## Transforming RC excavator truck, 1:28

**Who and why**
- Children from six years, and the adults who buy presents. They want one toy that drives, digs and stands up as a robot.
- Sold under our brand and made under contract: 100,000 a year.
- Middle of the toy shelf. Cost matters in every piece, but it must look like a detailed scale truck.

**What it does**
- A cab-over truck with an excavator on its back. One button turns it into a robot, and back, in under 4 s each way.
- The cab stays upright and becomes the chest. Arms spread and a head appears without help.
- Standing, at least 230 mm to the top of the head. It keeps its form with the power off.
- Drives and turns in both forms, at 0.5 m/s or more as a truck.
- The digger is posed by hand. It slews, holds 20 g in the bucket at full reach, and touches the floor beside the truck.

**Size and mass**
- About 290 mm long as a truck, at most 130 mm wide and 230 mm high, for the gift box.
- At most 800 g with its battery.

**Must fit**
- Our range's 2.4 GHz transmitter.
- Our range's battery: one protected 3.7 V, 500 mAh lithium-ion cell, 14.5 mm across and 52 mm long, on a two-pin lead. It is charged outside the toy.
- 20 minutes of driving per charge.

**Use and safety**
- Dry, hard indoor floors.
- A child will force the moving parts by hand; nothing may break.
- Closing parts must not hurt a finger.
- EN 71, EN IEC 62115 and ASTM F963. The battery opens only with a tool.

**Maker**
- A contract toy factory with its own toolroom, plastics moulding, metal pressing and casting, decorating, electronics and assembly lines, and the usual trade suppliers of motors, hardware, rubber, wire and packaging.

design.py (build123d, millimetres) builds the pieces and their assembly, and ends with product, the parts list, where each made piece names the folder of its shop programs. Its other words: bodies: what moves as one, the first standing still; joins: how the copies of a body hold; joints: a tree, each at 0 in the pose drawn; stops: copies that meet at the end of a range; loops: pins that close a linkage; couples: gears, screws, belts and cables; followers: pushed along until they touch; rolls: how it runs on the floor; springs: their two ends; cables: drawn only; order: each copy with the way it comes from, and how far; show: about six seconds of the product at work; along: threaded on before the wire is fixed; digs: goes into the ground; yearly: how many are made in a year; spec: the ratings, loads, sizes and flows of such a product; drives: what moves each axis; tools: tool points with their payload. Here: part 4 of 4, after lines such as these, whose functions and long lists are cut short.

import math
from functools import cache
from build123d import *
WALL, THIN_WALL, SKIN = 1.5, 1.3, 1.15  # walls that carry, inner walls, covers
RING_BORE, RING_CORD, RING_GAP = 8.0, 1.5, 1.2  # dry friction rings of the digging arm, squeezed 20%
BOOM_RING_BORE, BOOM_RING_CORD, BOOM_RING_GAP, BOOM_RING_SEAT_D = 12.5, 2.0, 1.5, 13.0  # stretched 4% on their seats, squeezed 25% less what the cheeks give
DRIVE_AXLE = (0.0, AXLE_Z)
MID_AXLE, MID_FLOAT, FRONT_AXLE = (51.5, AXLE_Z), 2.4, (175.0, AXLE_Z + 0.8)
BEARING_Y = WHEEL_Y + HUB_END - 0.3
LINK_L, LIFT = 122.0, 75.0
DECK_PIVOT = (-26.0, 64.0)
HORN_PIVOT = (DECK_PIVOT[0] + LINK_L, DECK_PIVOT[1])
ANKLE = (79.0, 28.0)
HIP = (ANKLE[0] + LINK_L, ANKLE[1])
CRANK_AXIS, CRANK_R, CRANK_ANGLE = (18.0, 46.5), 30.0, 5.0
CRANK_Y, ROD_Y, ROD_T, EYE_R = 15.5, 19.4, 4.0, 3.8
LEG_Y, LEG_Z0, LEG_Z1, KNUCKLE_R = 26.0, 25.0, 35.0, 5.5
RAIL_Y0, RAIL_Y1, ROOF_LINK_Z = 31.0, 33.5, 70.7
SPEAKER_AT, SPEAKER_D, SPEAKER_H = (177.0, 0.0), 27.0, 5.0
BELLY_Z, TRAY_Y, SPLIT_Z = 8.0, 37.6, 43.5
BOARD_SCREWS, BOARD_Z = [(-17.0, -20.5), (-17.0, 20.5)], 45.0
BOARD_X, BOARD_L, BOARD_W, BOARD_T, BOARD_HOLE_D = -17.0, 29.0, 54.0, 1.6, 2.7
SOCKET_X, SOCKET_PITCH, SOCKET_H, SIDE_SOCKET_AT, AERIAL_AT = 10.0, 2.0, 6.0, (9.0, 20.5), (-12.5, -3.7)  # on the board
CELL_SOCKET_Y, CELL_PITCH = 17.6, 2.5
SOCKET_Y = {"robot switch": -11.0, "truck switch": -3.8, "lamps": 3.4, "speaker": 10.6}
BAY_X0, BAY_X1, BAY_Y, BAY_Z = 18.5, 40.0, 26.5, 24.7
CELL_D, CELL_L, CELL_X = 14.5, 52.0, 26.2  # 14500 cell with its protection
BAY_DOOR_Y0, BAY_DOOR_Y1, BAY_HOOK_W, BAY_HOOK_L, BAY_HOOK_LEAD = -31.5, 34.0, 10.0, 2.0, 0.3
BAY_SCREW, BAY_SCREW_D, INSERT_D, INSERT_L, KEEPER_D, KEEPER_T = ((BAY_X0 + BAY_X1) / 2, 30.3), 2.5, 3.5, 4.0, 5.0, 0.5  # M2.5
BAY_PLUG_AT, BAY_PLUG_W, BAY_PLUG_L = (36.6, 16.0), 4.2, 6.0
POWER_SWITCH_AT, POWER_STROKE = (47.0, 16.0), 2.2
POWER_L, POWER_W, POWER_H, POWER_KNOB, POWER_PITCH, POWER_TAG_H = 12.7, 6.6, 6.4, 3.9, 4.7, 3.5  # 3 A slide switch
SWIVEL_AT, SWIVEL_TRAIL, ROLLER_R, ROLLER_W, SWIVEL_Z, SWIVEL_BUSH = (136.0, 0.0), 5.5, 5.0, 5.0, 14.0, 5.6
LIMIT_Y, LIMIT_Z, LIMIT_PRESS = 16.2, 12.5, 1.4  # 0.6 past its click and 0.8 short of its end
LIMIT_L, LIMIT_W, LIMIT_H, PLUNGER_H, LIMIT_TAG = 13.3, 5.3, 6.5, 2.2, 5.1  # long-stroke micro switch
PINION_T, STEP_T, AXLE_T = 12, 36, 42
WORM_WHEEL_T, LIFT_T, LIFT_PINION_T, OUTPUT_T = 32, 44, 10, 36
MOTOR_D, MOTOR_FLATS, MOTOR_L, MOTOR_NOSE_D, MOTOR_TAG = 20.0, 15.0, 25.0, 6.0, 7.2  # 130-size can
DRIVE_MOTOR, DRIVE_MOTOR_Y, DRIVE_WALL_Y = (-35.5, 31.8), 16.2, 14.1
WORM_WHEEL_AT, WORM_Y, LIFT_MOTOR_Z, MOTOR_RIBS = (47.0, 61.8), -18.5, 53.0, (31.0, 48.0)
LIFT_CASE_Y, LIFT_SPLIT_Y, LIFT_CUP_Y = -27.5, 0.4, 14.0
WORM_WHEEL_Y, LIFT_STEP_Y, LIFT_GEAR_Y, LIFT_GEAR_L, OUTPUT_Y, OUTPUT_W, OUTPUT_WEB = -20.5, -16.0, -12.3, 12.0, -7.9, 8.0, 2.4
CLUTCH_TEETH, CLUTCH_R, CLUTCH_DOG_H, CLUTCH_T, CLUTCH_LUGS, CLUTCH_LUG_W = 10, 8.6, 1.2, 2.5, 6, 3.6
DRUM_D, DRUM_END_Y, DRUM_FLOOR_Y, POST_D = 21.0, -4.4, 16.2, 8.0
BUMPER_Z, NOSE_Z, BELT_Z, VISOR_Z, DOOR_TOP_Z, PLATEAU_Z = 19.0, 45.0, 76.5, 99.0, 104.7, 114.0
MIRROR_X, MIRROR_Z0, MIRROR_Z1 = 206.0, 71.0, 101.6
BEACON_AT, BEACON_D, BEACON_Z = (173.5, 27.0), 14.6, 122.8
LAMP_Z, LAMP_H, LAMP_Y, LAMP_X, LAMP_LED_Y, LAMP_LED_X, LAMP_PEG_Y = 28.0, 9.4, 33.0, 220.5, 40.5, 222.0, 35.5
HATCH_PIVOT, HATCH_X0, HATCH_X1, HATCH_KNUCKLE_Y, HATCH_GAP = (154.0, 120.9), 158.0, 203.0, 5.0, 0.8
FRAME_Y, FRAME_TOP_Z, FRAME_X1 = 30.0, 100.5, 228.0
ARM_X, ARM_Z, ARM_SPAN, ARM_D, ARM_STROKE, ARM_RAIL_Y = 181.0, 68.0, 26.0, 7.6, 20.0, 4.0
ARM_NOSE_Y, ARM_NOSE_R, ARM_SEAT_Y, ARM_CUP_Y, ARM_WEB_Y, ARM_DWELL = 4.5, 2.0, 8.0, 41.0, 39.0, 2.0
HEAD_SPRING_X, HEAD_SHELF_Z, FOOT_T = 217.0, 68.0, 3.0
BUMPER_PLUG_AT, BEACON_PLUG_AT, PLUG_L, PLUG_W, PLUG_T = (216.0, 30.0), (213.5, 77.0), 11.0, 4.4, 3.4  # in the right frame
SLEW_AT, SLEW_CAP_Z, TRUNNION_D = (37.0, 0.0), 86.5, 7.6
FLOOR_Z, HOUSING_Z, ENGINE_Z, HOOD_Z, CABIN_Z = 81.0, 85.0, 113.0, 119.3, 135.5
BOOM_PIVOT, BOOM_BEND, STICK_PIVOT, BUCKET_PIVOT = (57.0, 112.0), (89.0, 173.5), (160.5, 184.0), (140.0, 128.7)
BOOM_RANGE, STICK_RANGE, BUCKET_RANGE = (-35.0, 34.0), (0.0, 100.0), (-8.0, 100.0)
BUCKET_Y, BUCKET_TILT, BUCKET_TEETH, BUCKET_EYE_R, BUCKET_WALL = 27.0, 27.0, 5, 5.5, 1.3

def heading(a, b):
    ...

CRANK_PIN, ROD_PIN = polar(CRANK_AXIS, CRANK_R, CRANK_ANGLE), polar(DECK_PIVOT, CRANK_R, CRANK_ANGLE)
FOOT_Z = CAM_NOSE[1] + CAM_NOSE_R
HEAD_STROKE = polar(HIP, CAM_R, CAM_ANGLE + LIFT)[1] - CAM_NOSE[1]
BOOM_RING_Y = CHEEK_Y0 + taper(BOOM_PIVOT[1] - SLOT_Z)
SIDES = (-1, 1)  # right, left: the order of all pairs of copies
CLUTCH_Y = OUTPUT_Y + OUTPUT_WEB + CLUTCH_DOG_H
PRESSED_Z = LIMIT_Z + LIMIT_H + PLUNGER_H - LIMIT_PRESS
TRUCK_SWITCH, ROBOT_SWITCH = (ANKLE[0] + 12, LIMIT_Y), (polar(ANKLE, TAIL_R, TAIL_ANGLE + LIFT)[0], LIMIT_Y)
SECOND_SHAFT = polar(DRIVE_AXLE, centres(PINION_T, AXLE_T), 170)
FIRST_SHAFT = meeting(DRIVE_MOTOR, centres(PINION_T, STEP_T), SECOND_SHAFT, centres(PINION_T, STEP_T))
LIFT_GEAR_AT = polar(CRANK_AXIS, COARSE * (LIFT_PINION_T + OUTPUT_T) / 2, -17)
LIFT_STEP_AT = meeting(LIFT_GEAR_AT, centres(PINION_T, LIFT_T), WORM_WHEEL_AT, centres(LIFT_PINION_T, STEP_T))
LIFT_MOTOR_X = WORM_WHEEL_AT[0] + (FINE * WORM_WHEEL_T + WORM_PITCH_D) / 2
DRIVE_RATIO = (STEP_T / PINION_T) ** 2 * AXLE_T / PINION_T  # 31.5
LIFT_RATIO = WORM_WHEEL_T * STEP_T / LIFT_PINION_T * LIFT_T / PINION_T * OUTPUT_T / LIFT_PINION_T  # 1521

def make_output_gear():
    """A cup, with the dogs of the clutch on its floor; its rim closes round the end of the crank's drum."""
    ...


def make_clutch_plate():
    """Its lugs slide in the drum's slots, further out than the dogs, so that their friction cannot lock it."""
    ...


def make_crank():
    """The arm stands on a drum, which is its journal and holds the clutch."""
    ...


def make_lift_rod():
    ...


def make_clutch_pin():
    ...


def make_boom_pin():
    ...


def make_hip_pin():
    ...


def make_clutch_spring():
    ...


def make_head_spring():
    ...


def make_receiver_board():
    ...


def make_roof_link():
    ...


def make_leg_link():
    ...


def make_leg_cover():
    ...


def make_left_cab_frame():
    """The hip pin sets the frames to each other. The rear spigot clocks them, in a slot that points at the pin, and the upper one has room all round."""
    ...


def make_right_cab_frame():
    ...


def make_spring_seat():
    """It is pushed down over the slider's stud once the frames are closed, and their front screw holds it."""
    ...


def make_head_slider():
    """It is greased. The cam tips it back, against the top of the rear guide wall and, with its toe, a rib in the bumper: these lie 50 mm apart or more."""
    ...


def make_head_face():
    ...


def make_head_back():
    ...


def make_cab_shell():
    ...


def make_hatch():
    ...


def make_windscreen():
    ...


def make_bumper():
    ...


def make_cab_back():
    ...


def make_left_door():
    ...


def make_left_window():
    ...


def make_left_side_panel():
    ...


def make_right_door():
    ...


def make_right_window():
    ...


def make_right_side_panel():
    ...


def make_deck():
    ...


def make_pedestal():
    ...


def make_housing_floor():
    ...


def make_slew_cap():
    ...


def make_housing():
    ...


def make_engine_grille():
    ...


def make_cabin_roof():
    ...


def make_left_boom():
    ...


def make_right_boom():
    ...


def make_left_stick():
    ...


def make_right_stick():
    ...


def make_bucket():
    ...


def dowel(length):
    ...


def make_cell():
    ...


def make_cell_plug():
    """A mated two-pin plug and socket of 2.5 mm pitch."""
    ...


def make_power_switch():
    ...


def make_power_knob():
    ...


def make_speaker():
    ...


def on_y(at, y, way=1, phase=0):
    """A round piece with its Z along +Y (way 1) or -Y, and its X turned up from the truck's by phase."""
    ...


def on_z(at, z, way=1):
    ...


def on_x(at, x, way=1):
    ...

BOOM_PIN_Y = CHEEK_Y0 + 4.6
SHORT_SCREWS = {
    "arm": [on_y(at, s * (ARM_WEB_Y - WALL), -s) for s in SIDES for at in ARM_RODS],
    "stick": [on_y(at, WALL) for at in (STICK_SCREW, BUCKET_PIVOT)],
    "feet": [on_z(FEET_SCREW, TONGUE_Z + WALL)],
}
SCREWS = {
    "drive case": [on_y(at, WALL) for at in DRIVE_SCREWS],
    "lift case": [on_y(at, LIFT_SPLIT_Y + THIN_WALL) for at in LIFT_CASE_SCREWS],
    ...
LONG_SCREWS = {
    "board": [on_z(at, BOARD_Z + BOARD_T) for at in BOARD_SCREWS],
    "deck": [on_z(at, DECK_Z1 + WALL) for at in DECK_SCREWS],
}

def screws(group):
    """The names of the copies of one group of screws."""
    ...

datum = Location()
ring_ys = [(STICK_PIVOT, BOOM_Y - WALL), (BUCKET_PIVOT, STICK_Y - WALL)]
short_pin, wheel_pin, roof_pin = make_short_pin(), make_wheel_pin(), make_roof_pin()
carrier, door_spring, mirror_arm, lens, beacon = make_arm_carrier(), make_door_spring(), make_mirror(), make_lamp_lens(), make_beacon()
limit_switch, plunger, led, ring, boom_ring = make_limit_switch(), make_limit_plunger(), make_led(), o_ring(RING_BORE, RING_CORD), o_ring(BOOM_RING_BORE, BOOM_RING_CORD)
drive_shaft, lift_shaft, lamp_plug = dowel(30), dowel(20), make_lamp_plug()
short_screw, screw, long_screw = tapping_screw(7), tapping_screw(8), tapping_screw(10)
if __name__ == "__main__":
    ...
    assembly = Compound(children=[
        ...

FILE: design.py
        on_y(CRANK_AXIS, OUTPUT_Y, 1, CRANK_ANGLE) * make_output_gear(),  # Output gear-1
        on_y(CRANK_AXIS, CLUTCH_Y - CLUTCH_DOG_H, 1, CRANK_ANGLE) * make_clutch_plate(),  # Clutch plate-1
        on_y(CRANK_AXIS, CLUTCH_Y + CLUTCH_T) * make_clutch_spring(),  # Clutch spring-1
        on_y(CRANK_AXIS, OUTPUT_Y - 3.6, -1) * make_clutch_pin(),  # Clutch pin-1
        on_y(CRANK_AXIS, 0, 1, CRANK_ANGLE) * make_crank(),  # Crank-1
        on_y(CRANK_PIN, ROD_Y, 1, heading(CRANK_PIN, ROD_PIN)) * make_lift_rod(),  # Lift rod-1
        *[on_y(at, ROD_Y + ROD_T + 0.1) * short_pin for at in (CRANK_PIN, ROD_PIN)],  # Short pin
        on_z(SWIVEL_AT, SWIVEL_Z + SWIVEL_BUSH + 0.1) * short_pin,  # Short pin-3
        Pos(BOARD_X, 0, BOARD_Z) * make_receiver_board(),  # Receiver board-1
        on_y((CELL_X, BELLY_Z + WALL + CELL_D / 2), 0) * make_cell(),  # Cell-1
        on_z(BAY_PLUG_AT, BAY_Z) * make_cell_plug(),  # Cell plug-1
        on_z(POWER_SWITCH_AT, BELLY_Z + WALL) * make_power_switch(),  # Power switch-1
        Pos(0, POWER_STROKE / 2, 0) * on_z(POWER_SWITCH_AT, BELLY_Z + WALL) * make_power_knob(),  # Power knob-1
        *[on_z(at, LIMIT_Z) * limit_switch for at in (TRUCK_SWITCH, ROBOT_SWITCH)],  # Limit switch
        *[on_z(at, LIMIT_Z - pressed) * plunger for at, pressed in ((TRUCK_SWITCH, LIMIT_PRESS), (ROBOT_SWITCH, 0))],  # Limit plunger
        datum * make_roof_link(),  # Roof link-1
        datum * make_leg_link(),  # Leg link-1
        datum * make_leg_cover(),  # Leg cover-1
        on_z(SPEAKER_AT, LEG_Z0) * make_speaker(),  # Speaker-1
        on_y(HIP, -FRAME_Y, -1) * make_hip_pin(),  # Hip pin-1
        *[on_y(at, -RAIL_Y1, -1) * roof_pin for at in (DECK_PIVOT, HORN_PIVOT, ANKLE)],  # Roof pin
        datum * make_right_cab_frame(),  # Right cab frame-1
        datum * make_left_cab_frame(),  # Left cab frame-1
        datum * make_head_slider(),  # Head slider-1
        on_z((HEAD_SPRING_X, 0), FOOT_Z + FOOT_T) * make_head_spring(),  # Head spring-1
        datum * make_spring_seat(),  # Spring seat-1
        *[on_y(at, THIN_WALL - FRAME_Y, 1, angle) * lamp_plug for at, angle in ((BUMPER_PLUG_AT, 0), (BEACON_PLUG_AT, 90))],  # Lamp plug
        datum * make_head_face(),  # Head face-1
        datum * make_head_back(),  # Head back-1
        *[Pos(ARM_X, 0, ARM_Z) * Rot(0, 0, 90 - 90 * s) * carrier for s in SIDES],  # Arm carrier
        *[on_y((ARM_X, ARM_Z), s * ARM_SEAT_Y, s) * door_spring for s in SIDES],  # Door spring
        datum * make_right_door(),  # Right door-1
        datum * make_left_door(),  # Left door-1
        datum * make_right_window(),  # Right window-1
        datum * make_left_window(),  # Left window-1
        datum * make_right_side_panel(),  # Right side panel-1
        datum * make_left_side_panel(),  # Left side panel-1
        *[Pos(MIRROR_X, 0, 0) * Rot(0, 0, 90 - 90 * s) * mirror_arm for s in SIDES],  # Mirror
        datum * make_cab_shell(),  # Cab shell-1
        datum * make_cab_back(),  # Cab back-1
        datum * make_hatch(),  # Hatch-1
        on_y(HATCH_PIVOT, -8) * dowel(24),  # Hatch pin-1
        datum * make_windscreen(),  # Windscreen-1
        datum * make_bumper(),  # Bumper-1
        *[place * lens for place in (Pos(0, 0, 2 * LAMP_Z) * Rot(180, 0, 0), datum)],  # Lamp lens
        *[Pos(BEACON_AT[0], s * BEACON_AT[1], PLATEAU_Z) * beacon for s in SIDES],  # Beacon
        *[on_z((BEACON_AT[0], s * BEACON_AT[1]), PLATEAU_Z - 0.6) * led for s in SIDES],  # LED
        *[on_x((s * LAMP_LED_Y, LAMP_Z), LAMP_LED_X - 1) * led for s in SIDES],  # LED
        datum * make_deck(),  # Deck-1
        datum * make_pedestal(),  # Pedestal-1
        datum * make_housing_floor(),  # Housing floor-1
        on_z(SLEW_AT, SLEW_CAP_Z) * make_slew_cap(),  # Slew cap-1
        datum * make_housing(),  # Housing-1
        datum * make_engine_grille(),  # Engine grille-1
        datum * make_cabin_roof(),  # Cabin roof-1
        datum * make_right_boom(),  # Right boom-1
        datum * make_left_boom(),  # Left boom-1
        on_y(BOOM_PIVOT, BOOM_PIN_Y) * make_boom_pin(),  # Boom pin-1
        datum * make_right_stick(),  # Right stick-1
        datum * make_left_stick(),  # Left stick-1
        Pos(BUCKET_PIVOT[0], 0, BUCKET_PIVOT[1]) * Rot(0, -BUCKET_TILT, 0) * make_bucket(),  # Bucket-1
        *[on_y(BOOM_PIVOT, s * (BOOM_RING_Y - BOOM_RING_GAP / 2)) * boom_ring for s in SIDES],  # Boom ring
        *[on_y(at, s * (y - RING_GAP / 2)) * ring for at, y in ring_ys for s in SIDES],  # Friction ring
        on_z(SLEW_AT, SLEW_CAP_Z - RING_GAP / 2) * ring,  # Friction ring-5
        *[place * short_screw for places in SHORT_SCREWS.values() for place in places],  # Short screw
        *[place * screw for places in SCREWS.values() for place in places],  # Screw
        *[place * long_screw for places in LONG_SCREWS.values() for place in places],  # Long screw
    ])


# ================================================================ product
ORANGE, BLACK, WHITE, GREY, RED = "#f08c32 plastic", "black plastic", "white plastic", "#55585c plastic", "#b0182c clear plastic"
ACETAL, PIN_STEEL = "acetal (POM)", "cold-heading steel C10C"
MADE = [
    ("ABS", ORANGE, "Base tray, Rear body, Battery door, Roof link, Leg link, Right cab frame, Left cab frame, Head face, Head back, Right door, Left door, Cab shell, Hatch, Deck, Housing, "
                    "Right boom, Left boom, Right stick, Left stick"),
    ("ABS", BLACK, "Fender tread, Feet, Leg cover, Right window, Left window, Right side panel, Left side panel, Cab back, Windscreen, "
                   "Bumper, Pedestal, Housing floor, Slew cap, Engine grille, Cabin roof, Bucket"),
    ("ABS", "silver paint", "Rim"),
    ("PVC", BLACK, "Mirror"),
    ("PC", RED, "Lamp lens, Beacon"),
    ("TPE", "black rubber", "Tyre"),
    (ACETAL, WHITE, "Swivel fork, Swivel roller, Motor pinion, Step gear, Axle gear, Gear spacer, Worm, Lift gear, Output gear"),
    (ACETAL, GREY, "Crank, Lift rod, Head slider, Spring seat, Arm carrier"),
    ("PA6", WHITE, "Worm wheel, Clutch plate"),
    ("PA6", BLACK, "Right drive case, Left drive case, Lift case, Lift cover"),
    (PIN_STEEL, "nickel steel", "Drive axle, Idle axle, Short pin, Wheel pin, Clutch pin, Boom pin, Hip pin, Roof pin"),
    ("spring steel", "steel", "Clutch spring, Door spring, Head spring"),
    ("FR4", "green", "Receiver board"),
]
MOTOR = "130-size brushed DC motor 3.7 V 2 W with knurled shaft and suppressor capacitor"
POWER_SWITCH, LIMIT_SWITCH = "slide switch 6 V 3 A", "long-stroke subminiature micro switch 30 V 0.1 A"
BOUGHT = {
    "Motor": {"bought": MOTOR, "finish": "zinc steel", "grams": 16},
    "Motor shaft": {"bought": MOTOR, "finish": "steel", "grams": 0.85},
    "Cell": {"bought": "lithium-ion cell 14500 3.7 V 500 mAh 10 C with protection circuit, thermistor and lead", "finish": "blue plastic", "grams": 19},
    "Cell plug": {"bought": "keyed two-pin battery connector 2.5 mm 3 A", "finish": WHITE, "grams": 0.4},
    "Lamp plug": {"bought": "keyed two-pin wire-to-wire connector 1.25 mm 1 A", "finish": WHITE, "grams": 0.15},
    "Power switch": {"bought": POWER_SWITCH, "finish": "steel", "grams": 1.2},
    "Power knob": {"bought": POWER_SWITCH, "finish": BLACK, "grams": 0.1},
    "Limit switch": {"bought": LIMIT_SWITCH, "finish": BLACK, "grams": 0.6},
    "Limit plunger": {"bought": LIMIT_SWITCH, "finish": "red plastic", "grams": 0.05},
    "Speaker": {"bought": "speaker 27 mm 8 ohm 0.25 W", "finish": "zinc steel", "grams": 5},
    "LED": {"bought": "LED 3", "finish": "clear"},
    "Friction ring": {"bought": "ORING 8x1.5"},
    "Boom ring": {"bought": f"ORING {BOOM_RING_BORE:g}x{BOOM_RING_CORD:g}"},
    "Bay screw": {"bought": "ISO7045 M2.5x8"},
    "Bay insert": {"bought": "INSERT M2.5x4"},
    "Screw keeper": {"bought": "nylon retaining washer for M2.5 captive screws", "finish": WHITE, "grams": 0.01},
    "Drive shaft": {"bought": "ISO2338 2x30"},
    "Lift shaft": {"bought": "ISO2338 2x20"},
    "Roller pin": {"bought": "steel pin 2 x 10, knurled at one end", "finish": "steel", "grams": 0.25},
    "Hatch pin": {"bought": "steel pin 2 x 24, knurled at one end", "finish": "steel", "grams": 0.6},
    "Short screw": {"bought": "TAPPING 2.3x7"},
    "Screw": {"bought": "TAPPING 2.3x8"},
    "Long screw": {"bought": "TAPPING 2.3x10"},
}
UP, DOWN, LEFT, RIGHT, FRONT, BACK = [0, 0, 1], [0, 0, -1], [0, 1, 0], [0, -1, 0], [1, 0, 0], [-1, 0, 0]
HANDS = [(1, -1, "right", "Right"), (2, 1, "left", "Left")]  # copy number, side and names


def xz(at, y=0):
    return [at[0], y, at[1]]


def hinge(name, on, moves, at, axis, span=None, **more):
    return {"name": name, "type": "hinge", "on": on, "moves": moves, "at": at, "axis": axis, **({"range": list(span)} if span else {}), **more}


def slide(name, on, moves, at, axis, span, **more):
    return {"name": name, "type": "slide", "on": on, "moves": moves, "at": at, "axis": axis, "range": list(span), **more}


def geared(follows, leads, ratio, *between):
    return {"follows": follows, "drive": leads, "ratio": ratio, "between": list(between)}


def drive(joint, n, ratio, share, slip=math.inf):
    return {"joint": joint, "by": [f"Motor-{n}", f"Motor shaft-{n}"], "rated": round(MOTOR_RATED * ratio * share, 3), "peak": round(min(MOTOR_PEAK * ratio * share, slip), 3), "speed": round(6 * MOTOR_RPM / ratio)}


def put(copies, way=None, travel=0):
    return {"put": copies.split(", ") if isinstance(copies, str) else copies, **({"from": way, "travel": travel} if way else {})}


def group(name, *steps):
    return {"group": name, "steps": list(steps)}


bodies = {
    "base": ["Base tray-1"],
    # The clutch is listed engaged, as one body. Under an overload its plate rides up the dogs, and the output gear turns on its pin
    "crank": ["Crank-1", "Output gear-1", "Clutch plate-1", "Clutch spring-1", "Clutch pin-1", "Short pin-1"],
    "rod": ["Lift rod-1"],
    "deck": ["Roof link-1", "Deck-1", "Pedestal-1", "Roof pin-1", "Roof pin-2", "Short pin-2", "Slew cap-1", "Friction ring-5", *screws("deck"), *screws("slew")],
    "legs": ["Leg link-1", "Leg cover-1", "Speaker-1", *screws("leg")],
    "cab": ["Right cab frame-1", "Left cab frame-1", "Hip pin-1", "Cab shell-1", "Cab back-1", "Hatch pin-1", "Windscreen-1", "Bumper-1", "Lamp lens-1", "Lamp lens-2", "Beacon-1", "Beacon-2",
            "Spring seat-1", "Lamp plug-1", "Lamp plug-2", "LED-1", "LED-2", "LED-3", "LED-4", *screws("frame"), *screws("shell"), *screws("bumper")],
    "head": ["Head slider-1", "Head face-1", "Head back-1", "Head spring-1", *screws("head")],
    "hatch": ["Hatch-1"],
    "housing": ["Housing floor-1", "Housing-1", "Engine grille-1", "Cabin roof-1", "Boom pin-1", *screws("housing")],
    "boom": ["Right boom-1", "Left boom-1", "Boom ring-1", "Boom ring-2", "Friction ring-1", "Friction ring-2", *screws("boom")],
    "stick": ["Right stick-1", "Left stick-1", "Friction ring-3", "Friction ring-4", *screws("stick")],
    "bucket": ["Bucket-1"],
    "idle wheels": ["Idle axle-1", "Rim-3", "Rim-4", "Tyre-3", "Tyre-4"],
    "swivel": ["Swivel fork-1", "Roller pin-1", "Short pin-3"],
    "roller": ["Swivel roller-1"],
    "lift gear": ["Lift gear-1"],
    "lift step gear": ["Step gear-5"],
    "worm wheel": ["Worm wheel-1"],
    "lift rotor": ["Motor shaft-3", "Worm-1"],
    "truck plunger": ["Limit plunger-1"],
    "robot plunger": ["Limit plunger-2"],
    "power knob": ["Power knob-1"],
}
joints = [
    # A limit switch clicks 3 degrees before each end, and the controller runs the motor on for 0.15 s, to the stop.
    hinge("lift", "base", "crank", xz(CRANK_AXIS, LIFT_CUP_Y / 2), RIGHT, (0, LIFT)),
    hinge("rod", "crank", "rod", xz(CRANK_PIN, ROD_Y + ROD_T / 2), RIGHT),
    hinge("deck", "base", "deck", xz(DECK_PIVOT), RIGHT),
    hinge("cab", "deck", "cab", xz(HORN_PIVOT), RIGHT),
    hinge("legs", "base", "legs", xz(ANKLE), RIGHT),
    slide("head", "cab", "head", [ARM_X, 0, ARM_Z], UP, (0, HEAD_STROKE)),
    hinge("hatch", "cab", "hatch", xz(HATCH_PIVOT), RIGHT, (0, 70)),
    hinge("slew", "deck", "housing", [*SLEW_AT, FLOOR_Z], UP, after={"boom": BOOM_RANGE[1]}, holds_by=["Friction ring-5", "Housing floor-1"]),
    hinge("boom", "housing", "boom", xz(BOOM_PIVOT), RIGHT, BOOM_RANGE, after={"slew": 90, "stick": STICK_RANGE[1], "bucket": 55}, holds_by=["Boom ring-1", "Housing-1"]),
    hinge("stick", "boom", "stick", xz(STICK_PIVOT), RIGHT, STICK_RANGE, after={"boom": BOOM_RANGE[1]}, holds_by=["Friction ring-1", "Right stick-1"]),
    hinge("bucket", "stick", "bucket", xz(BUCKET_PIVOT), RIGHT, BUCKET_RANGE, after={"boom": BOOM_RANGE[1], "stick": STICK_RANGE[1]}, holds_by=["Friction ring-3", "Bucket-1"]),
    {**slide("idle wheels", "base", "idle wheels", xz(MID_AXLE), UP, (0, MID_FLOAT), holds_by="load"), "type": "turn-slide", "about": LEFT},
    hinge("swivel", "base", "swivel", [*SWIVEL_AT, SWIVEL_Z], UP),
    hinge("roller", "swivel", "roller", [SWIVEL_AT[0] - SWIVEL_TRAIL, 0, ROLLER_R], LEFT),
    hinge("lift gear", "base", "lift gear", xz(LIFT_GEAR_AT, LIFT_GEAR_Y), RIGHT),
    hinge("lift step gear", "base", "lift step gear", xz(LIFT_STEP_AT, LIFT_STEP_Y), RIGHT),
    hinge("worm wheel", "base", "worm wheel", xz(WORM_WHEEL_AT, WORM_Y), RIGHT),
    hinge("lift rotor", "base", "lift rotor", [LIFT_MOTOR_X, WORM_Y, LIFT_MOTOR_Z], UP),
    slide("truck switch", "base", "truck plunger", [*TRUCK_SWITCH, PRESSED_Z], UP, (0, LIMIT_PRESS)),
    slide("robot switch", "base", "robot plunger", [*ROBOT_SWITCH, PRESSED_Z], UP, (-LIMIT_PRESS, 0)),
    slide("power", "base", "power knob", [*POWER_SWITCH_AT, BELLY_Z], LEFT, (-POWER_STROKE, 0), holds_by=["Power knob-1", "Power switch-1"]),
]
couples = [
    geared("lift gear", "lift", -OUTPUT_T / LIFT_PINION_T, "Lift gear-1", "Output gear-1"),
    geared("lift step gear", "lift gear", -LIFT_T / PINION_T, "Step gear-5", "Lift gear-1"),
    geared("worm wheel", "lift step gear", -STEP_T / LIFT_PINION_T, "Worm wheel-1", "Step gear-5"),
    geared("lift rotor", "worm wheel", -WORM_WHEEL_T, "Worm-1", "Worm wheel-1"),
]
followers = [
    {"joint": "head", "between": ["Head slider-1", "Leg link-1"], "toward": -1},
    {"joint": "hatch", "between": ["Hatch-1", "Head back-1", "Head face-1"], "toward": -1},
    {"joint": "truck switch", "between": ["Limit plunger-1", "Leg link-1"], "toward": 1},
    {"joint": "robot switch", "between": ["Limit plunger-2", "Leg link-1"], "toward": 1},
]
stops = [
    ("lift", 0, "Leg cover-1", "Base tray-1"), ("lift", LIFT, "Leg link-1", "Rear body-1"),
    ("idle wheels.slide", 0, "Idle axle-1", "Base tray-1"), ("idle wheels.slide", MID_FLOAT, "Idle axle-1", "Rear body-1"),
    *[("boom", angle, "Right boom-1", "Housing-1") for angle in BOOM_RANGE],
    *[("stick", angle, "Right stick-1", "Right boom-1") for angle in STICK_RANGE],
    *[("bucket", angle, "Bucket-1", "Right stick-1") for angle in BUCKET_RANGE],
]
springs = [
    {"copy": "Head spring-1", "from": ["head", [HEAD_SPRING_X, 0, FOOT_Z + FOOT_T]], "to": ["cab", [HEAD_SPRING_X, 0, HEAD_SHELF_Z]]},
    {"copy": "Clutch spring-1", "from": ["crank", xz(CRANK_AXIS, CLUTCH_Y + CLUTCH_T)], "to": ["crank", xz(CRANK_AXIS, DRUM_FLOOR_Y)]},
]
# Each pin, axle and motor shaft is knurled where it is pressed in: the knurl holds it, more than the interference.
pressed = [
    ("Crank-1", "Clutch pin-1"), ("Crank-1", "Short pin-1"), ("Roof link-1", "Short pin-2"), ("Swivel fork-1", "Short pin-3"), ("Swivel fork-1", "Roller pin-1"), ("Worm-1", "Motor shaft-3"),
    ("Base tray-1", "Roof pin-3"), ("Base tray-1", "Bay insert-1"), ("Left cab frame-1", "Hip pin-1"), ("Roof link-1", "Roof pin-1"), ("Roof link-1", "Roof pin-2"), ("Housing-1", "Boom pin-1"), ("Cab shell-1", "Hatch pin-1"),
]
cemented = [("Cab shell-1", "Windscreen-1"), ("Housing-1", "Engine grille-1"), ("Housing-1", "Cabin roof-1")]  # ABS to ABS: solvent cement
bonded = []  # each LED, beacon, lamp lens and mirror: clear two-part polyurethane adhesive, which grips their resins and stays elastic
potted = [("Base tray-1", "Cell plug-1"), ("Base tray-1", "Power switch-1")]  # the switches and the plugs are set in hot-melt
MOTOR_RATED, MOTOR_PEAK, MOTOR_RPM = 0.0012, 0.00226, 7800  # N m at 0.55 A, and at the drivers' limit of 0.91 A; on 3.7 V
SPUR_SHARE, WORM_SHARE, CLUTCH_SLIP = 0.93, 0.43, 0.9  # what a stage passes on; N m
# Gears and clutch are packed with silicone grease. The spring's 94 N on the dogs lets go at 0.9 N m (0.8 to 1.3, for friction of 0.05 to 0.2); the lift needs 0.5, or 0.6 with a full bucket reached out.
# Standing, the truck rocks back on to its heel skid if it is jerked, and the controller ramps the wheels and halves their speed.
drives = [drive("lift", 3, LIFT_RATIO, WORM_SHARE * SPUR_SHARE ** 3, CLUTCH_SLIP)]
order = []

for n, s, side, Side in HANDS:
    bodies |= {
        f"{side} wheel": [f"Drive axle-{n}", f"Axle gear-{n}", f"Rim-{n}", f"Tyre-{n}"],
        f"{side} second gear": [f"Step gear-{n + 2}"],
        f"{side} first gear": [f"Step gear-{n}"],
        f"{side} rotor": [f"Motor shaft-{n}", f"Motor pinion-{n}"],
        f"{side} arm": [f"Arm carrier-{n}", f"Door spring-{n}", f"{Side} door-1", f"{Side} window-1", f"{Side} side panel-1", f"Mirror-{n}", *screws("arm")[2 * n - 2:2 * n], *screws("panel")[3 * n - 3:3 * n]],
        f"{side} front wheel": [f"Wheel pin-{n}", f"Rim-{n + 4}", f"Tyre-{n + 4}"],
    }
    joints += [
        hinge(f"{side} wheel", "base", f"{side} wheel", xz(DRIVE_AXLE, s * BEARING_Y), LEFT),
        hinge(f"{side} second gear", "base", f"{side} second gear", xz(SECOND_SHAFT, s * 4), LEFT),
        hinge(f"{side} first gear", "base", f"{side} first gear", xz(FIRST_SHAFT, s * 8), LEFT),
        hinge(f"{side} rotor", "base", f"{side} rotor", xz(DRIVE_MOTOR, s * DRIVE_MOTOR_Y), LEFT),
        slide(f"{side} arm", "cab", f"{side} arm", [ARM_X, s * FRAME_Y, ARM_Z], [0, s, 0], (0, ARM_STROKE)),
        hinge(f"{side} front wheel", f"{side} arm", f"{side} front wheel", xz(FRONT_AXLE, s * BEARING_Y), LEFT),
    ]
    couples += [
        geared(f"{side} second gear", f"{side} wheel", -AXLE_T / PINION_T, f"Step gear-{n + 2}", f"Axle gear-{n}"),
        geared(f"{side} first gear", f"{side} second gear", -STEP_T / PINION_T, f"Step gear-{n}", f"Step gear-{n + 2}"),
        geared(f"{side} rotor", f"{side} first gear", -STEP_T / PINION_T, f"Motor pinion-{n}", f"Step gear-{n}"),
    ]
    followers.append({"joint": f"{side} arm", "between": [f"Arm carrier-{n}", "Head slider-1"], "toward": -1})
    springs.append({"copy": f"Door spring-{n}", "from": [f"{side} arm", [ARM_X, s * ARM_SEAT_Y, ARM_Z]], "to": ["cab", [ARM_X, s * ARM_CUP_Y, ARM_Z]]})
    stops.append((f"{side} arm", 0, f"{Side} side panel-1", f"{Side} cab frame-1"))
    drives.append(drive(f"{side} wheel", n, DRIVE_RATIO, SPUR_SHARE ** 3))
    pressed += [
        (f"Drive axle-{n}", f"Axle gear-{n}"), (f"Drive axle-{n}", f"Rim-{n}"), ("Idle axle-1", f"Rim-{n + 2}"), (f"Wheel pin-{n}", f"Rim-{n + 4}"), (f"Motor shaft-{n}", f"Motor pinion-{n}"),
    ]
    cemented += [(f"{Side} door-1", f"{Side} window-1"), ("Rear body-1", f"Fender tread-{n}")]
    bonded += [(f"{Side} door-1", f"Mirror-{n}"), ("Cab shell-1", f"Beacon-{n}"), ("Cab shell-1", f"LED-{n}"), ("Bumper-1", f"LED-{n + 2}"), ("Bumper-1", f"Lamp lens-{n}")]
    potted += [("Base tray-1", f"Limit switch-{n}"), ("Right cab frame-1", f"Lamp plug-{n}")]
    out, inside = [0, s, 0], [0, -s, 0]
    order += [
        *[group(f"wheel {k}", put(f"Rim-{k}"), put(f"Tyre-{k}", inside, 20)) for k in (n, n + 2, n + 4)],  # the tyre is stretched on, over the rim's keys
        group(f"{side} motor", put(f"Motor-{n}, Motor shaft-{n}"), put(f"Motor pinion-{n}", inside, 10)),
        group(f"{side} axle", put(f"Drive axle-{n}"), put(f"Axle gear-{n}", inside, 15)),
        group(f"{side} door", put(f"{Side} door-1"), put(f"{Side} window-1", out, 8), put(f"Mirror-{n}", out, 8), put(f"{Side} side panel-1", inside, 20), put(screws("panel")[3 * n - 3:3 * n], inside, 15),
              put(f"Wheel pin-{n}", inside, 20), put(f"@wheel {n + 4}", out, 20)),
        group(f"{side} frame", put(f"{Side} cab frame-1"), *[put("Hip pin-1", RIGHT, 65)] * (s < 0), put(f"Door spring-{n}", inside, 45), put(f"Arm carrier-{n}", inside, 50),
              put(f"@{side} door", out, 25), put(screws("arm")[2 * n - 2:2 * n], inside, 50)),
    ]

order += [
    group("drive gearbox", put("Right drive case-1"), put("Drive shaft-1, Drive shaft-2", LEFT, 35), put("Step gear-1", LEFT, 30), put("Step gear-3", LEFT, 30), put("@right axle", LEFT, 55),
          put("Gear spacer-1", LEFT, 25), put("@left axle", LEFT, 20), put("Step gear-4", LEFT, 20), put("Step gear-2", LEFT, 20), put("Left drive case-1", LEFT, 55), put(screws("drive case"), LEFT, 25),
          put("@right motor", RIGHT, 35), put("@left motor", LEFT, 35)),
    group("lift motor", put("Motor-3, Motor shaft-3"), put("Worm-1", UP, 12)),
    group("clutch", put("Lift cover-1"), put("Crank-1", LEFT, 25), put("Clutch spring-1", RIGHT, 30), put("Clutch plate-1", RIGHT, 20), put("Output gear-1", RIGHT, 20), put("Clutch pin-1", RIGHT, 35)),
    group("lift gearbox", put("Lift case-1"), put("Lift shaft-1, Lift shaft-2, Lift shaft-3", LEFT, 30), put("Worm wheel-1", LEFT, 30), put("@lift motor", LEFT, 35), put("Step gear-5", LEFT, 30),
          put("Lift gear-1", LEFT, 25), put("@clutch", LEFT, 25), put(screws("lift case"), LEFT, 15), put("Lift rod-1", LEFT, 10), put("Short pin-1", LEFT, 15)),
    group("swivel", put("Swivel fork-1"), put("Swivel roller-1", DOWN, 12), put("Roller pin-1", LEFT, 15)),
    group("legs", put("Leg cover-1"), put("Speaker-1", UP, 10), put("Leg link-1", UP, 20), put(screws("leg"), UP, 12)),
    group("head", put("Head slider-1"), put("Head back-1", BACK, 15), put("Head face-1", FRONT, 15), put(screws("head"), BACK, 25)),
    group("shell", put("Cab shell-1"), put("Windscreen-1", FRONT, 20), put("LED-1, LED-2", DOWN, 15), put("Beacon-1, Beacon-2", UP, 12), put("Hatch-1", UP, 15), put("Hatch pin-1", LEFT, 30)),
    group("bumper", put("Bumper-1"), put("LED-3, LED-4", BACK, 15), put("Lamp lens-1, Lamp lens-2", FRONT, 15)),
    group("battery door", put("Battery door-1"), put("Screw keeper-1", UP, 5)),
    group("rear body", put("Rear body-1"), put("Fender tread-1, Fender tread-2", UP, 8)),
    group("stick", put("Right stick-1"), put("Friction ring-3", LEFT, 12), put("Bucket-1", LEFT, 15), put("Friction ring-4", LEFT, 12), put("Left stick-1", LEFT, 15), put(screws("stick"), LEFT, 20)),
    group("boom", put("Right boom-1"), put("Friction ring-1", LEFT, 12), put("@stick", LEFT, 25), put("Friction ring-2", LEFT, 12), put("Left boom-1", LEFT, 25), put(screws("boom"), LEFT, 25),
          put("Boom ring-1", RIGHT, 8), put("Boom ring-2", LEFT, 8)),
    group("excavator", put("Housing-1"), put("Engine grille-1, Cabin roof-1", UP, 10), put("@boom", UP, 45), put("Boom pin-1", LEFT, 65), put("Housing floor-1", DOWN, 25), put(screws("housing"), DOWN, 30)),
    put("Base tray-1"), put("Bay insert-1", DOWN, 10), put("@swivel", DOWN, 15), put("Short pin-3", UP, 15), put("Cell plug-1", DOWN, 25), put("Power switch-1, Power knob-1", UP, 45),
    put("Limit switch-1, Limit plunger-1", UP, 15), put("Limit switch-2, Limit plunger-2", UP, 40), put("Feet-1", UP, 15), put(screws("feet"), UP, 10), put("@legs", UP, 30), put("Roof pin-3", RIGHT, 75),
    put("@drive gearbox", UP, 45), put("Idle axle-1", UP, 30), put("@lift gearbox", UP, 45), put(screws("lift ear"), UP, 12), put("Receiver board-1", UP, 12), put(screws("board"), UP, 15),
    # All leads are plugged into the open board now. The cab is then built up on the legs, and tipped up on them for the screws of shell and bumper, whose lamps plug into the right frame.
    put("@rear body", UP, 65), put(screws("body"), DOWN, 45), put("@head", UP, 20), put("@right frame", RIGHT, 65),
    {"put": ["Lamp plug-1"], "path": [[0, 4, 0], [0, 0, -25]]}, {"put": ["Lamp plug-2"], "path": [[0, 4, 0], [25, 0, 0]]}, put("@left frame", LEFT, 45),
    put(screws("frame")[:2], LEFT, 60), put("Head spring-1", UP, 75), put("Spring seat-1", UP, 45), put(screws("frame")[2:], LEFT, 40), put("Cab back-1", BACK, 20), put("@shell", UP, 80),
    put(screws("shell"), DOWN, 95), put("@bumper", FRONT, 25), {"put": screws("bumper"), "path": [[-14, 0, 0], [0, 0, -35]]},
    put("Roof link-1", UP, 20), put("Roof pin-1, Roof pin-2", RIGHT, 75), put("Short pin-2", LEFT, 25), put("Deck-1", UP, 25), put("Pedestal-1", UP, 15), put(screws("deck"), UP, 20),
    put("@excavator", UP, 50), put("Friction ring-5", UP, 45), put("Slew cap-1", UP, 45), put(screws("slew"), UP, 50),
    put("@wheel 1, @wheel 3", RIGHT, 20), put("@wheel 2, @wheel 4", LEFT, 20), put("Cell-1", DOWN, 25),
    {"put": ["@battery door"], "turn": {"at": [BAY_SCREW[0], BAY_DOOR_Y0, BELLY_Z], "axis": BACK, "angle": 40}, "path": [[0, 0.8, -0.3], [0, 0, -12]]}, put("Bay screw-1", DOWN, 12),
]


def lead(d, colour, **runs):
    """A stranded wire through points on one body after another."""
    points = [(body, Vector(p)) for body, run in runs.items() for p in run]
    ways = [(points[min(k + 1, len(points) - 1)][1] - p).normalized() + (p - points[max(k - 1, 0)][1]).normalized() if 0 < k < len(points) - 1 else
            points[k or 1][1] - points[(k or 1) - 1][1] for k, (_, p) in enumerate(points)]
    return {"d": d, "finish": f"{colour} plastic", "through": [[body, [round(c, 2) for c in p], [round(c, 2) for c in way.normalized()]] for (body, p), way in zip(points, ways)]}


def from_socket(name, s, lane):
    """Out of a plug on the board, under the hood, down past the gearboxes, and under the lift cover's shelf in a lane of its own."""
    x, y, z = BOARD_X + SOCKET_X, SOCKET_Y[name] + s * SOCKET_PITCH / 2, BOARD_Z + BOARD_T + SOCKET_H
    return [(x, y, z), (x + 0.2, y, z + 2), (x + 3.4, y + (lane - y) * 0.15, z + 5), (0, y + (lane - y) * 0.6, z + 2), (1.5, lane - 0.5, 46), (3, lane, 37), (9, lane, LANE_Z + 0.6), (26, lane, LANE_Z)]


def from_edge(x, side, pad_y=SIDE_SOCKET_AT[1]):
    """From its contact, out of a plug at the board's left or right edge."""
    return [(BOARD_X + x, side * y, BOARD_Z + BOARD_T + 2.4) for y in (pad_y + 4, BOARD_W / 2 + 2.3)]


# Supply: one protected lithium cell, 3.7 V. It reaches J1 through the bay's plug and the slide switch, which cuts all drives, and then the resettable fuse F1.
# It gives 1.9 A with all motors loaded, and 3 A at most; switch, plug and J1 bear 3 A. Power leads are 24 AWG, the others 30 AWG. The cell is charged outside, from a USB lead.
#   3.0 V, 25 mA: regulator U5, behind a diode and a store that bridge the motors' starts; it feeds the controller U1 and the 2.4 GHz radio U4
#   left and right motor, 0.55 A each: drivers U2 and U3, by J7 and J8
#   lift motor, the same: U3, by J2; the worm holds the pose, so there is no brake
#   The drivers limit each motor to 0.91 A, which is its 2 W when stalled. U1 reads the three shunts: it stops a wheel that is held for a second, and turns the lift back if its current rises
#   truck and robot limit switches: inputs of U1, by J3 and J4
#   speaker, 0.2 A in pulses: U2, by J5, along the leg link
#   four red LEDs side by side, 0.04 A: transistor Q1, by J6, along the leg link to the two lamp plugs, one for the bumper and one for the shell
POWER_LEAD, SIGNAL_LEAD, LANE_Z = 1.0, 0.7, 29.8
(plug_x, plug_y), (switch_x, switch_y), switch_z = BAY_PLUG_AT, POWER_SWITCH_AT, BELLY_Z + WALL + POWER_H + POWER_TAG_H
aerial_x, aerial_y = BOARD_X + AERIAL_AT[0], AERIAL_AT[1]
to_bay = lambda s: [*from_edge(SIDE_SOCKET_AT[0] + s * CELL_PITCH / 2, 1, CELL_SOCKET_Y), (-5.5 + s, 32 - s * 0.6, 45), (-3 + s * 0.6, 29, 36), (2, 22.5 + s * 0.7, 31 - s * 0.3), (12, 17.7 + s * 0.7, LANE_Z - 1.2), (26, 17.7 + s * 0.7, LANE_Z)]

cables = [
    lead(POWER_LEAD, "red", base=[*to_bay(1), (38, 19, LANE_Z + 0.4), (44.6, 19.8, 28), (switch_x, switch_y + POWER_PITCH, 23), (switch_x, switch_y + POWER_PITCH, switch_z)]),
    lead(POWER_LEAD, "red", base=[(switch_x, switch_y, switch_z), (switch_x, switch_y - 0.3, 23), (45.5, 14.6, 28.5), (41, 14.4, 31.8), (plug_x + 0.4, plug_y - CELL_PITCH / 2, 29.4), (plug_x, plug_y - CELL_PITCH / 2, BAY_Z + 2.6)]),
    lead(POWER_LEAD, "black", base=[*to_bay(-1), (32, plug_y + 1, 31.6), (plug_x - 0.5, plug_y + CELL_PITCH / 2, 29.4), (plug_x, plug_y + CELL_PITCH / 2, BAY_Z + 2.6)]),
    lead(SIGNAL_LEAD, "white", base=[(aerial_x, aerial_y, BOARD_Z + BOARD_T), (aerial_x, aerial_y, 49), (aerial_x + 1, aerial_y + 4, 53), (aerial_x + 1, aerial_y + 25, 53)]),
]
for s, colour in ((-1, "red"), (1, "black")):
    half, pair = s * SOCKET_PITCH / 2, s * 0.4
    cables.append(lead(POWER_LEAD, colour, base=[(CELL_X + CELL_D / 2, -22 + half, 17), (plug_x - 0.6, -19 + half, 17), (plug_x + half * 0.6, -12, 16.5), (plug_x + half * 0.6, 6, 12.5),
                                                 (plug_x, plug_y + half - 3, 13), (plug_x, plug_y + s * CELL_PITCH / 2, BAY_Z - 7)]))
    # The lift motor's leads lie against its end cap until they are past the floating axle.
    tag = (LIFT_MOTOR_X + s * MOTOR_TAG, WORM_Y - 1, LIFT_MOTOR_Z - MOTOR_L - 0.8)
    cables.append(lead(POWER_LEAD, colour, base=[*from_edge(SIDE_SOCKET_AT[0] + half, -1), (-4 + half, -32 + half * 0.6, 46.5), (3, -31 + half * 0.6, 42), (12, -30.4 + half * 0.6, 41), (45.5, -30.4 + half * 0.6, 41),
                                                 (53.4 + half, -30.6, 36), (56.6 + half, -30.4, 27.8), (LIFT_MOTOR_X + s * 1.7, -27.4, 25.6), (LIFT_MOTOR_X + s * 3.3, -23.7, 25.9),
                                                 (tag[0] - s * 2.2, -21.5, 27), tag]))
    for side in SIDES:
        x, tag = BOARD_X - SIDE_SOCKET_AT[0] + half, (DRIVE_MOTOR[0] + s * MOTOR_TAG, DRIVE_MOTOR_Y + MOTOR_L + 1.6, DRIVE_MOTOR[1] + 1)
        run = [*from_edge(x - BOARD_X, 1), (x - 0.5, 34, 45), (x - 2 + half, 38, 41.6), (tag[0] - s, tag[1] - 0.5, 40), (tag[0], tag[1] + 0.4, 36), tag]
        cables.append(lead(POWER_LEAD, colour, base=[(x, side * y, z) for x, y, z in run]))
    for name, (x, y), lane in (("robot switch", ROBOT_SWITCH, 20.4), ("truck switch", TRUCK_SWITCH, 22)):
        z, beside = LIMIT_Z - 1.6 + (name == "truck switch") * 0.9, y + s * 9.1
        down = [(52, lane + 1, 29), (58, 25, 22), (62, beside, z + 2), (x - 6, beside, z)] if s > 0 else [(50, lane - 1, 29), (60, 15, 25), (65.4, 11, 18), (67, beside, z + 0.6)]
        cables.append(lead(SIGNAL_LEAD, "blue", base=[*from_socket(name, s, lane + pair), *down, (x - 2.4, beside, z), (x, beside - s * 2.2, z), (x, y + s * LIMIT_TAG, z)]))
    # The leads cross ankle and hip along the pins, so that they mostly twist.
    to_legs = lambda lane, z: [(54, lane, LANE_Z + 0.6), (62.5, lane - 5, z + 0.5), (65.5, 10.5 + lane - 24.4, z + 0.5), (72 + pair, 5.5, z), (75.5 + pair, -3, z + 0.4)]
    pad = (SPEAKER_AT[0] + 2 * s, -10, LEG_Z0 + 3.2)
    cables.append(lead(SIGNAL_LEAD, "yellow", base=[*from_socket("speaker", s, 25.2 + pair), *to_legs(25.2 + pair, 31.4)],
                       legs=[(82, -12 + pair, 30.9), (88, -14 + pair, 29.8), (100, -11 + pair, 30), (112, -10.5 + pair, 30), (156, -10.5 + pair, 30), (pad[0] - 5, -10.5 + pair, 31.5), (pad[0] - 1, -10, 30.2), pad]))
    lamp_colour = "red" if s > 0 else "black"  # red on the anodes, pin 2 of J6
    inner = THIN_WALL + PLUG_T / 2 - FRAME_Y
    low_plug = lambda end: (BUMPER_PLUG_AT[0] + end * PLUG_L / 2, inner, BUMPER_PLUG_AT[1] + s * 0.6)
    high_plug = lambda end: (BEACON_PLUG_AT[0] + s * 0.6, inner, BEACON_PLUG_AT[1] + end * PLUG_L / 2)
    cables.append(lead(SIGNAL_LEAD, lamp_colour, base=[*from_socket("lamps", s, 23.6 + pair), *to_legs(23.6 + pair, 30.6)],
                       legs=[(81.6, -14 + pair, 30.6), (88, -17 + pair, 29.8), (100, -19.6 + pair, 30), (112, -20 + pair, 30), (140, -19.4 + pair, 30), (156, -20 + pair, 30), (184, -16 + pair, 30),
                             (193, -11.5 + pair, 29 + pair), (197.4, -12, 28.8 + pair)],
                       cab=[(199.2, -18, 31 + pair), (204, -20.5, 32 + pair), (208.4, -24, 30.8 + pair), low_plug(-1)]))
    cables.append(lead(SIGNAL_LEAD, lamp_colour, cab=[low_plug(-1), (208.6 - pair, inner - 0.6, 32.5), (209.5 - pair, inner - 0.4, 42), (212.5 + pair, inner, 62), high_plug(-1)]))
    for side in SIDES:
        lamp = (LAMP_LED_X - 5, side * LAMP_LED_Y, LAMP_Z + s * 1.25)
        across = [(228.8, y, 22.1 + pair) for y in (-23, -18, 0, 24)] if side > 0 else [(228.8, -27.5, 22.1 + pair)]
        cables.append(lead(SIGNAL_LEAD, lamp_colour, cab=[low_plug(1), (224.5, inner + 0.4, 28.4 + pair), *across, (228.8, side * 31, 22.1 + pair), (223, side * 33.5, 23 + pair), (216.5, side * 35, 24.6 + pair),
                                                     (214.2, side * 38, 27 + s), lamp]))
    beacon_lead = (BEACON_AT[0] + s * 1.25, -BEACON_AT[1], PLATEAU_Z - 4.6)
    cables.append(lead(SIGNAL_LEAD, lamp_colour, cab=[high_plug(1), (213.3 + pair, inner + 0.6, 86), (212.3 + pair, -24, 94), (209, -23.5 + pair, 102), (198, -24.5 + pair, 105),
                                                 (beacon_lead[0] + 5, -27 + pair, 104.6), (beacon_lead[0] + 0.5, -27, 107), beacon_lead]))
    run = [beacon_lead, (beacon_lead[0] - 0.5, -26.6, 107), (beacon_lead[0] - 6, -25 - pair, 104.4), (152 + pair, -18, 104.4), (148.5 + pair, -6, 104.4)]
    cables.append(lead(SIGNAL_LEAD, lamp_colour, cab=run + [(x, -y, z) for x, y, z in run[::-1]]))

product = {
    "name": "Transforming RC excavator truck",
    "yearly": 100000,
    "pieces": {**{name: {"folder": name.lower().replace(" ", "_"), "material": material, "finish": finish} for material, finish, names in MADE for name in names.split(", ")}, **BOUGHT},
    "bodies": bodies,
    "joins": [[a, b, "press"] for a, b in pressed] + [[a, b, "glue"] for a, b in cemented + bonded + potted],
    "joints": joints,
    "loops": [{"between": ["rod", "deck"], "at": xz(ROD_PIN, ROD_Y + ROD_T / 2), "axis": LEFT}, {"between": ["legs", "cab"], "at": xz(HIP), "axis": LEFT}],
    "couples": couples,
    "followers": followers,
    "springs": springs,
    "stops": [{"joint": joint, "at": angle, "between": between} for joint, angle, *between in stops],
    "drives": drives,
    "cables": cables,
    "tools": [{"on": "Bucket-1", "at": [108, 0, 115], "payload_kg": 0.02}],
    "rolls": {"along": FRONT, "wheels": [["right wheel", "Tyre-1"], ["left wheel", "Tyre-2"], ["idle wheels.turn", "Tyre-3"], ["roller", "Swivel roller-1"]]},
    "digs": ["Bucket-1"],
    "order": order,
    "show": [
        {"move": {"roll": 150}, "seconds": 0.8},
        {"move": {"boom": 32}, "seconds": 0.3},
        {"move": {"stick": 90, "bucket": 55}, "seconds": 0.4},
        {"move": {"slew": -90}, "seconds": 0.5},
        {"move": {"boom": -33, "stick": 60}, "seconds": 0.6},
        {"move": {"stick": 30, "bucket": 5}, "seconds": 0.5},
        {"move": {"boom": 32}, "seconds": 0.5},
        {"move": {"slew": -45, "stick": 90, "bucket": 95}, "seconds": 0.6},
        {"move": {"slew": 0, "bucket": 0}, "seconds": 0.4},
        {"move": {"stick": 0}, "seconds": 0.3},
        {"move": {"boom": 0}, "seconds": 0.3},
        {"move": {"lift": LIFT}, "seconds": 1.6},
        {"light": True, "move": {"roll": 220}, "seconds": 0.8},
    ],
    "spec": {"grams": 620, "volts": 3.7, "size": [290, None, None]},
}
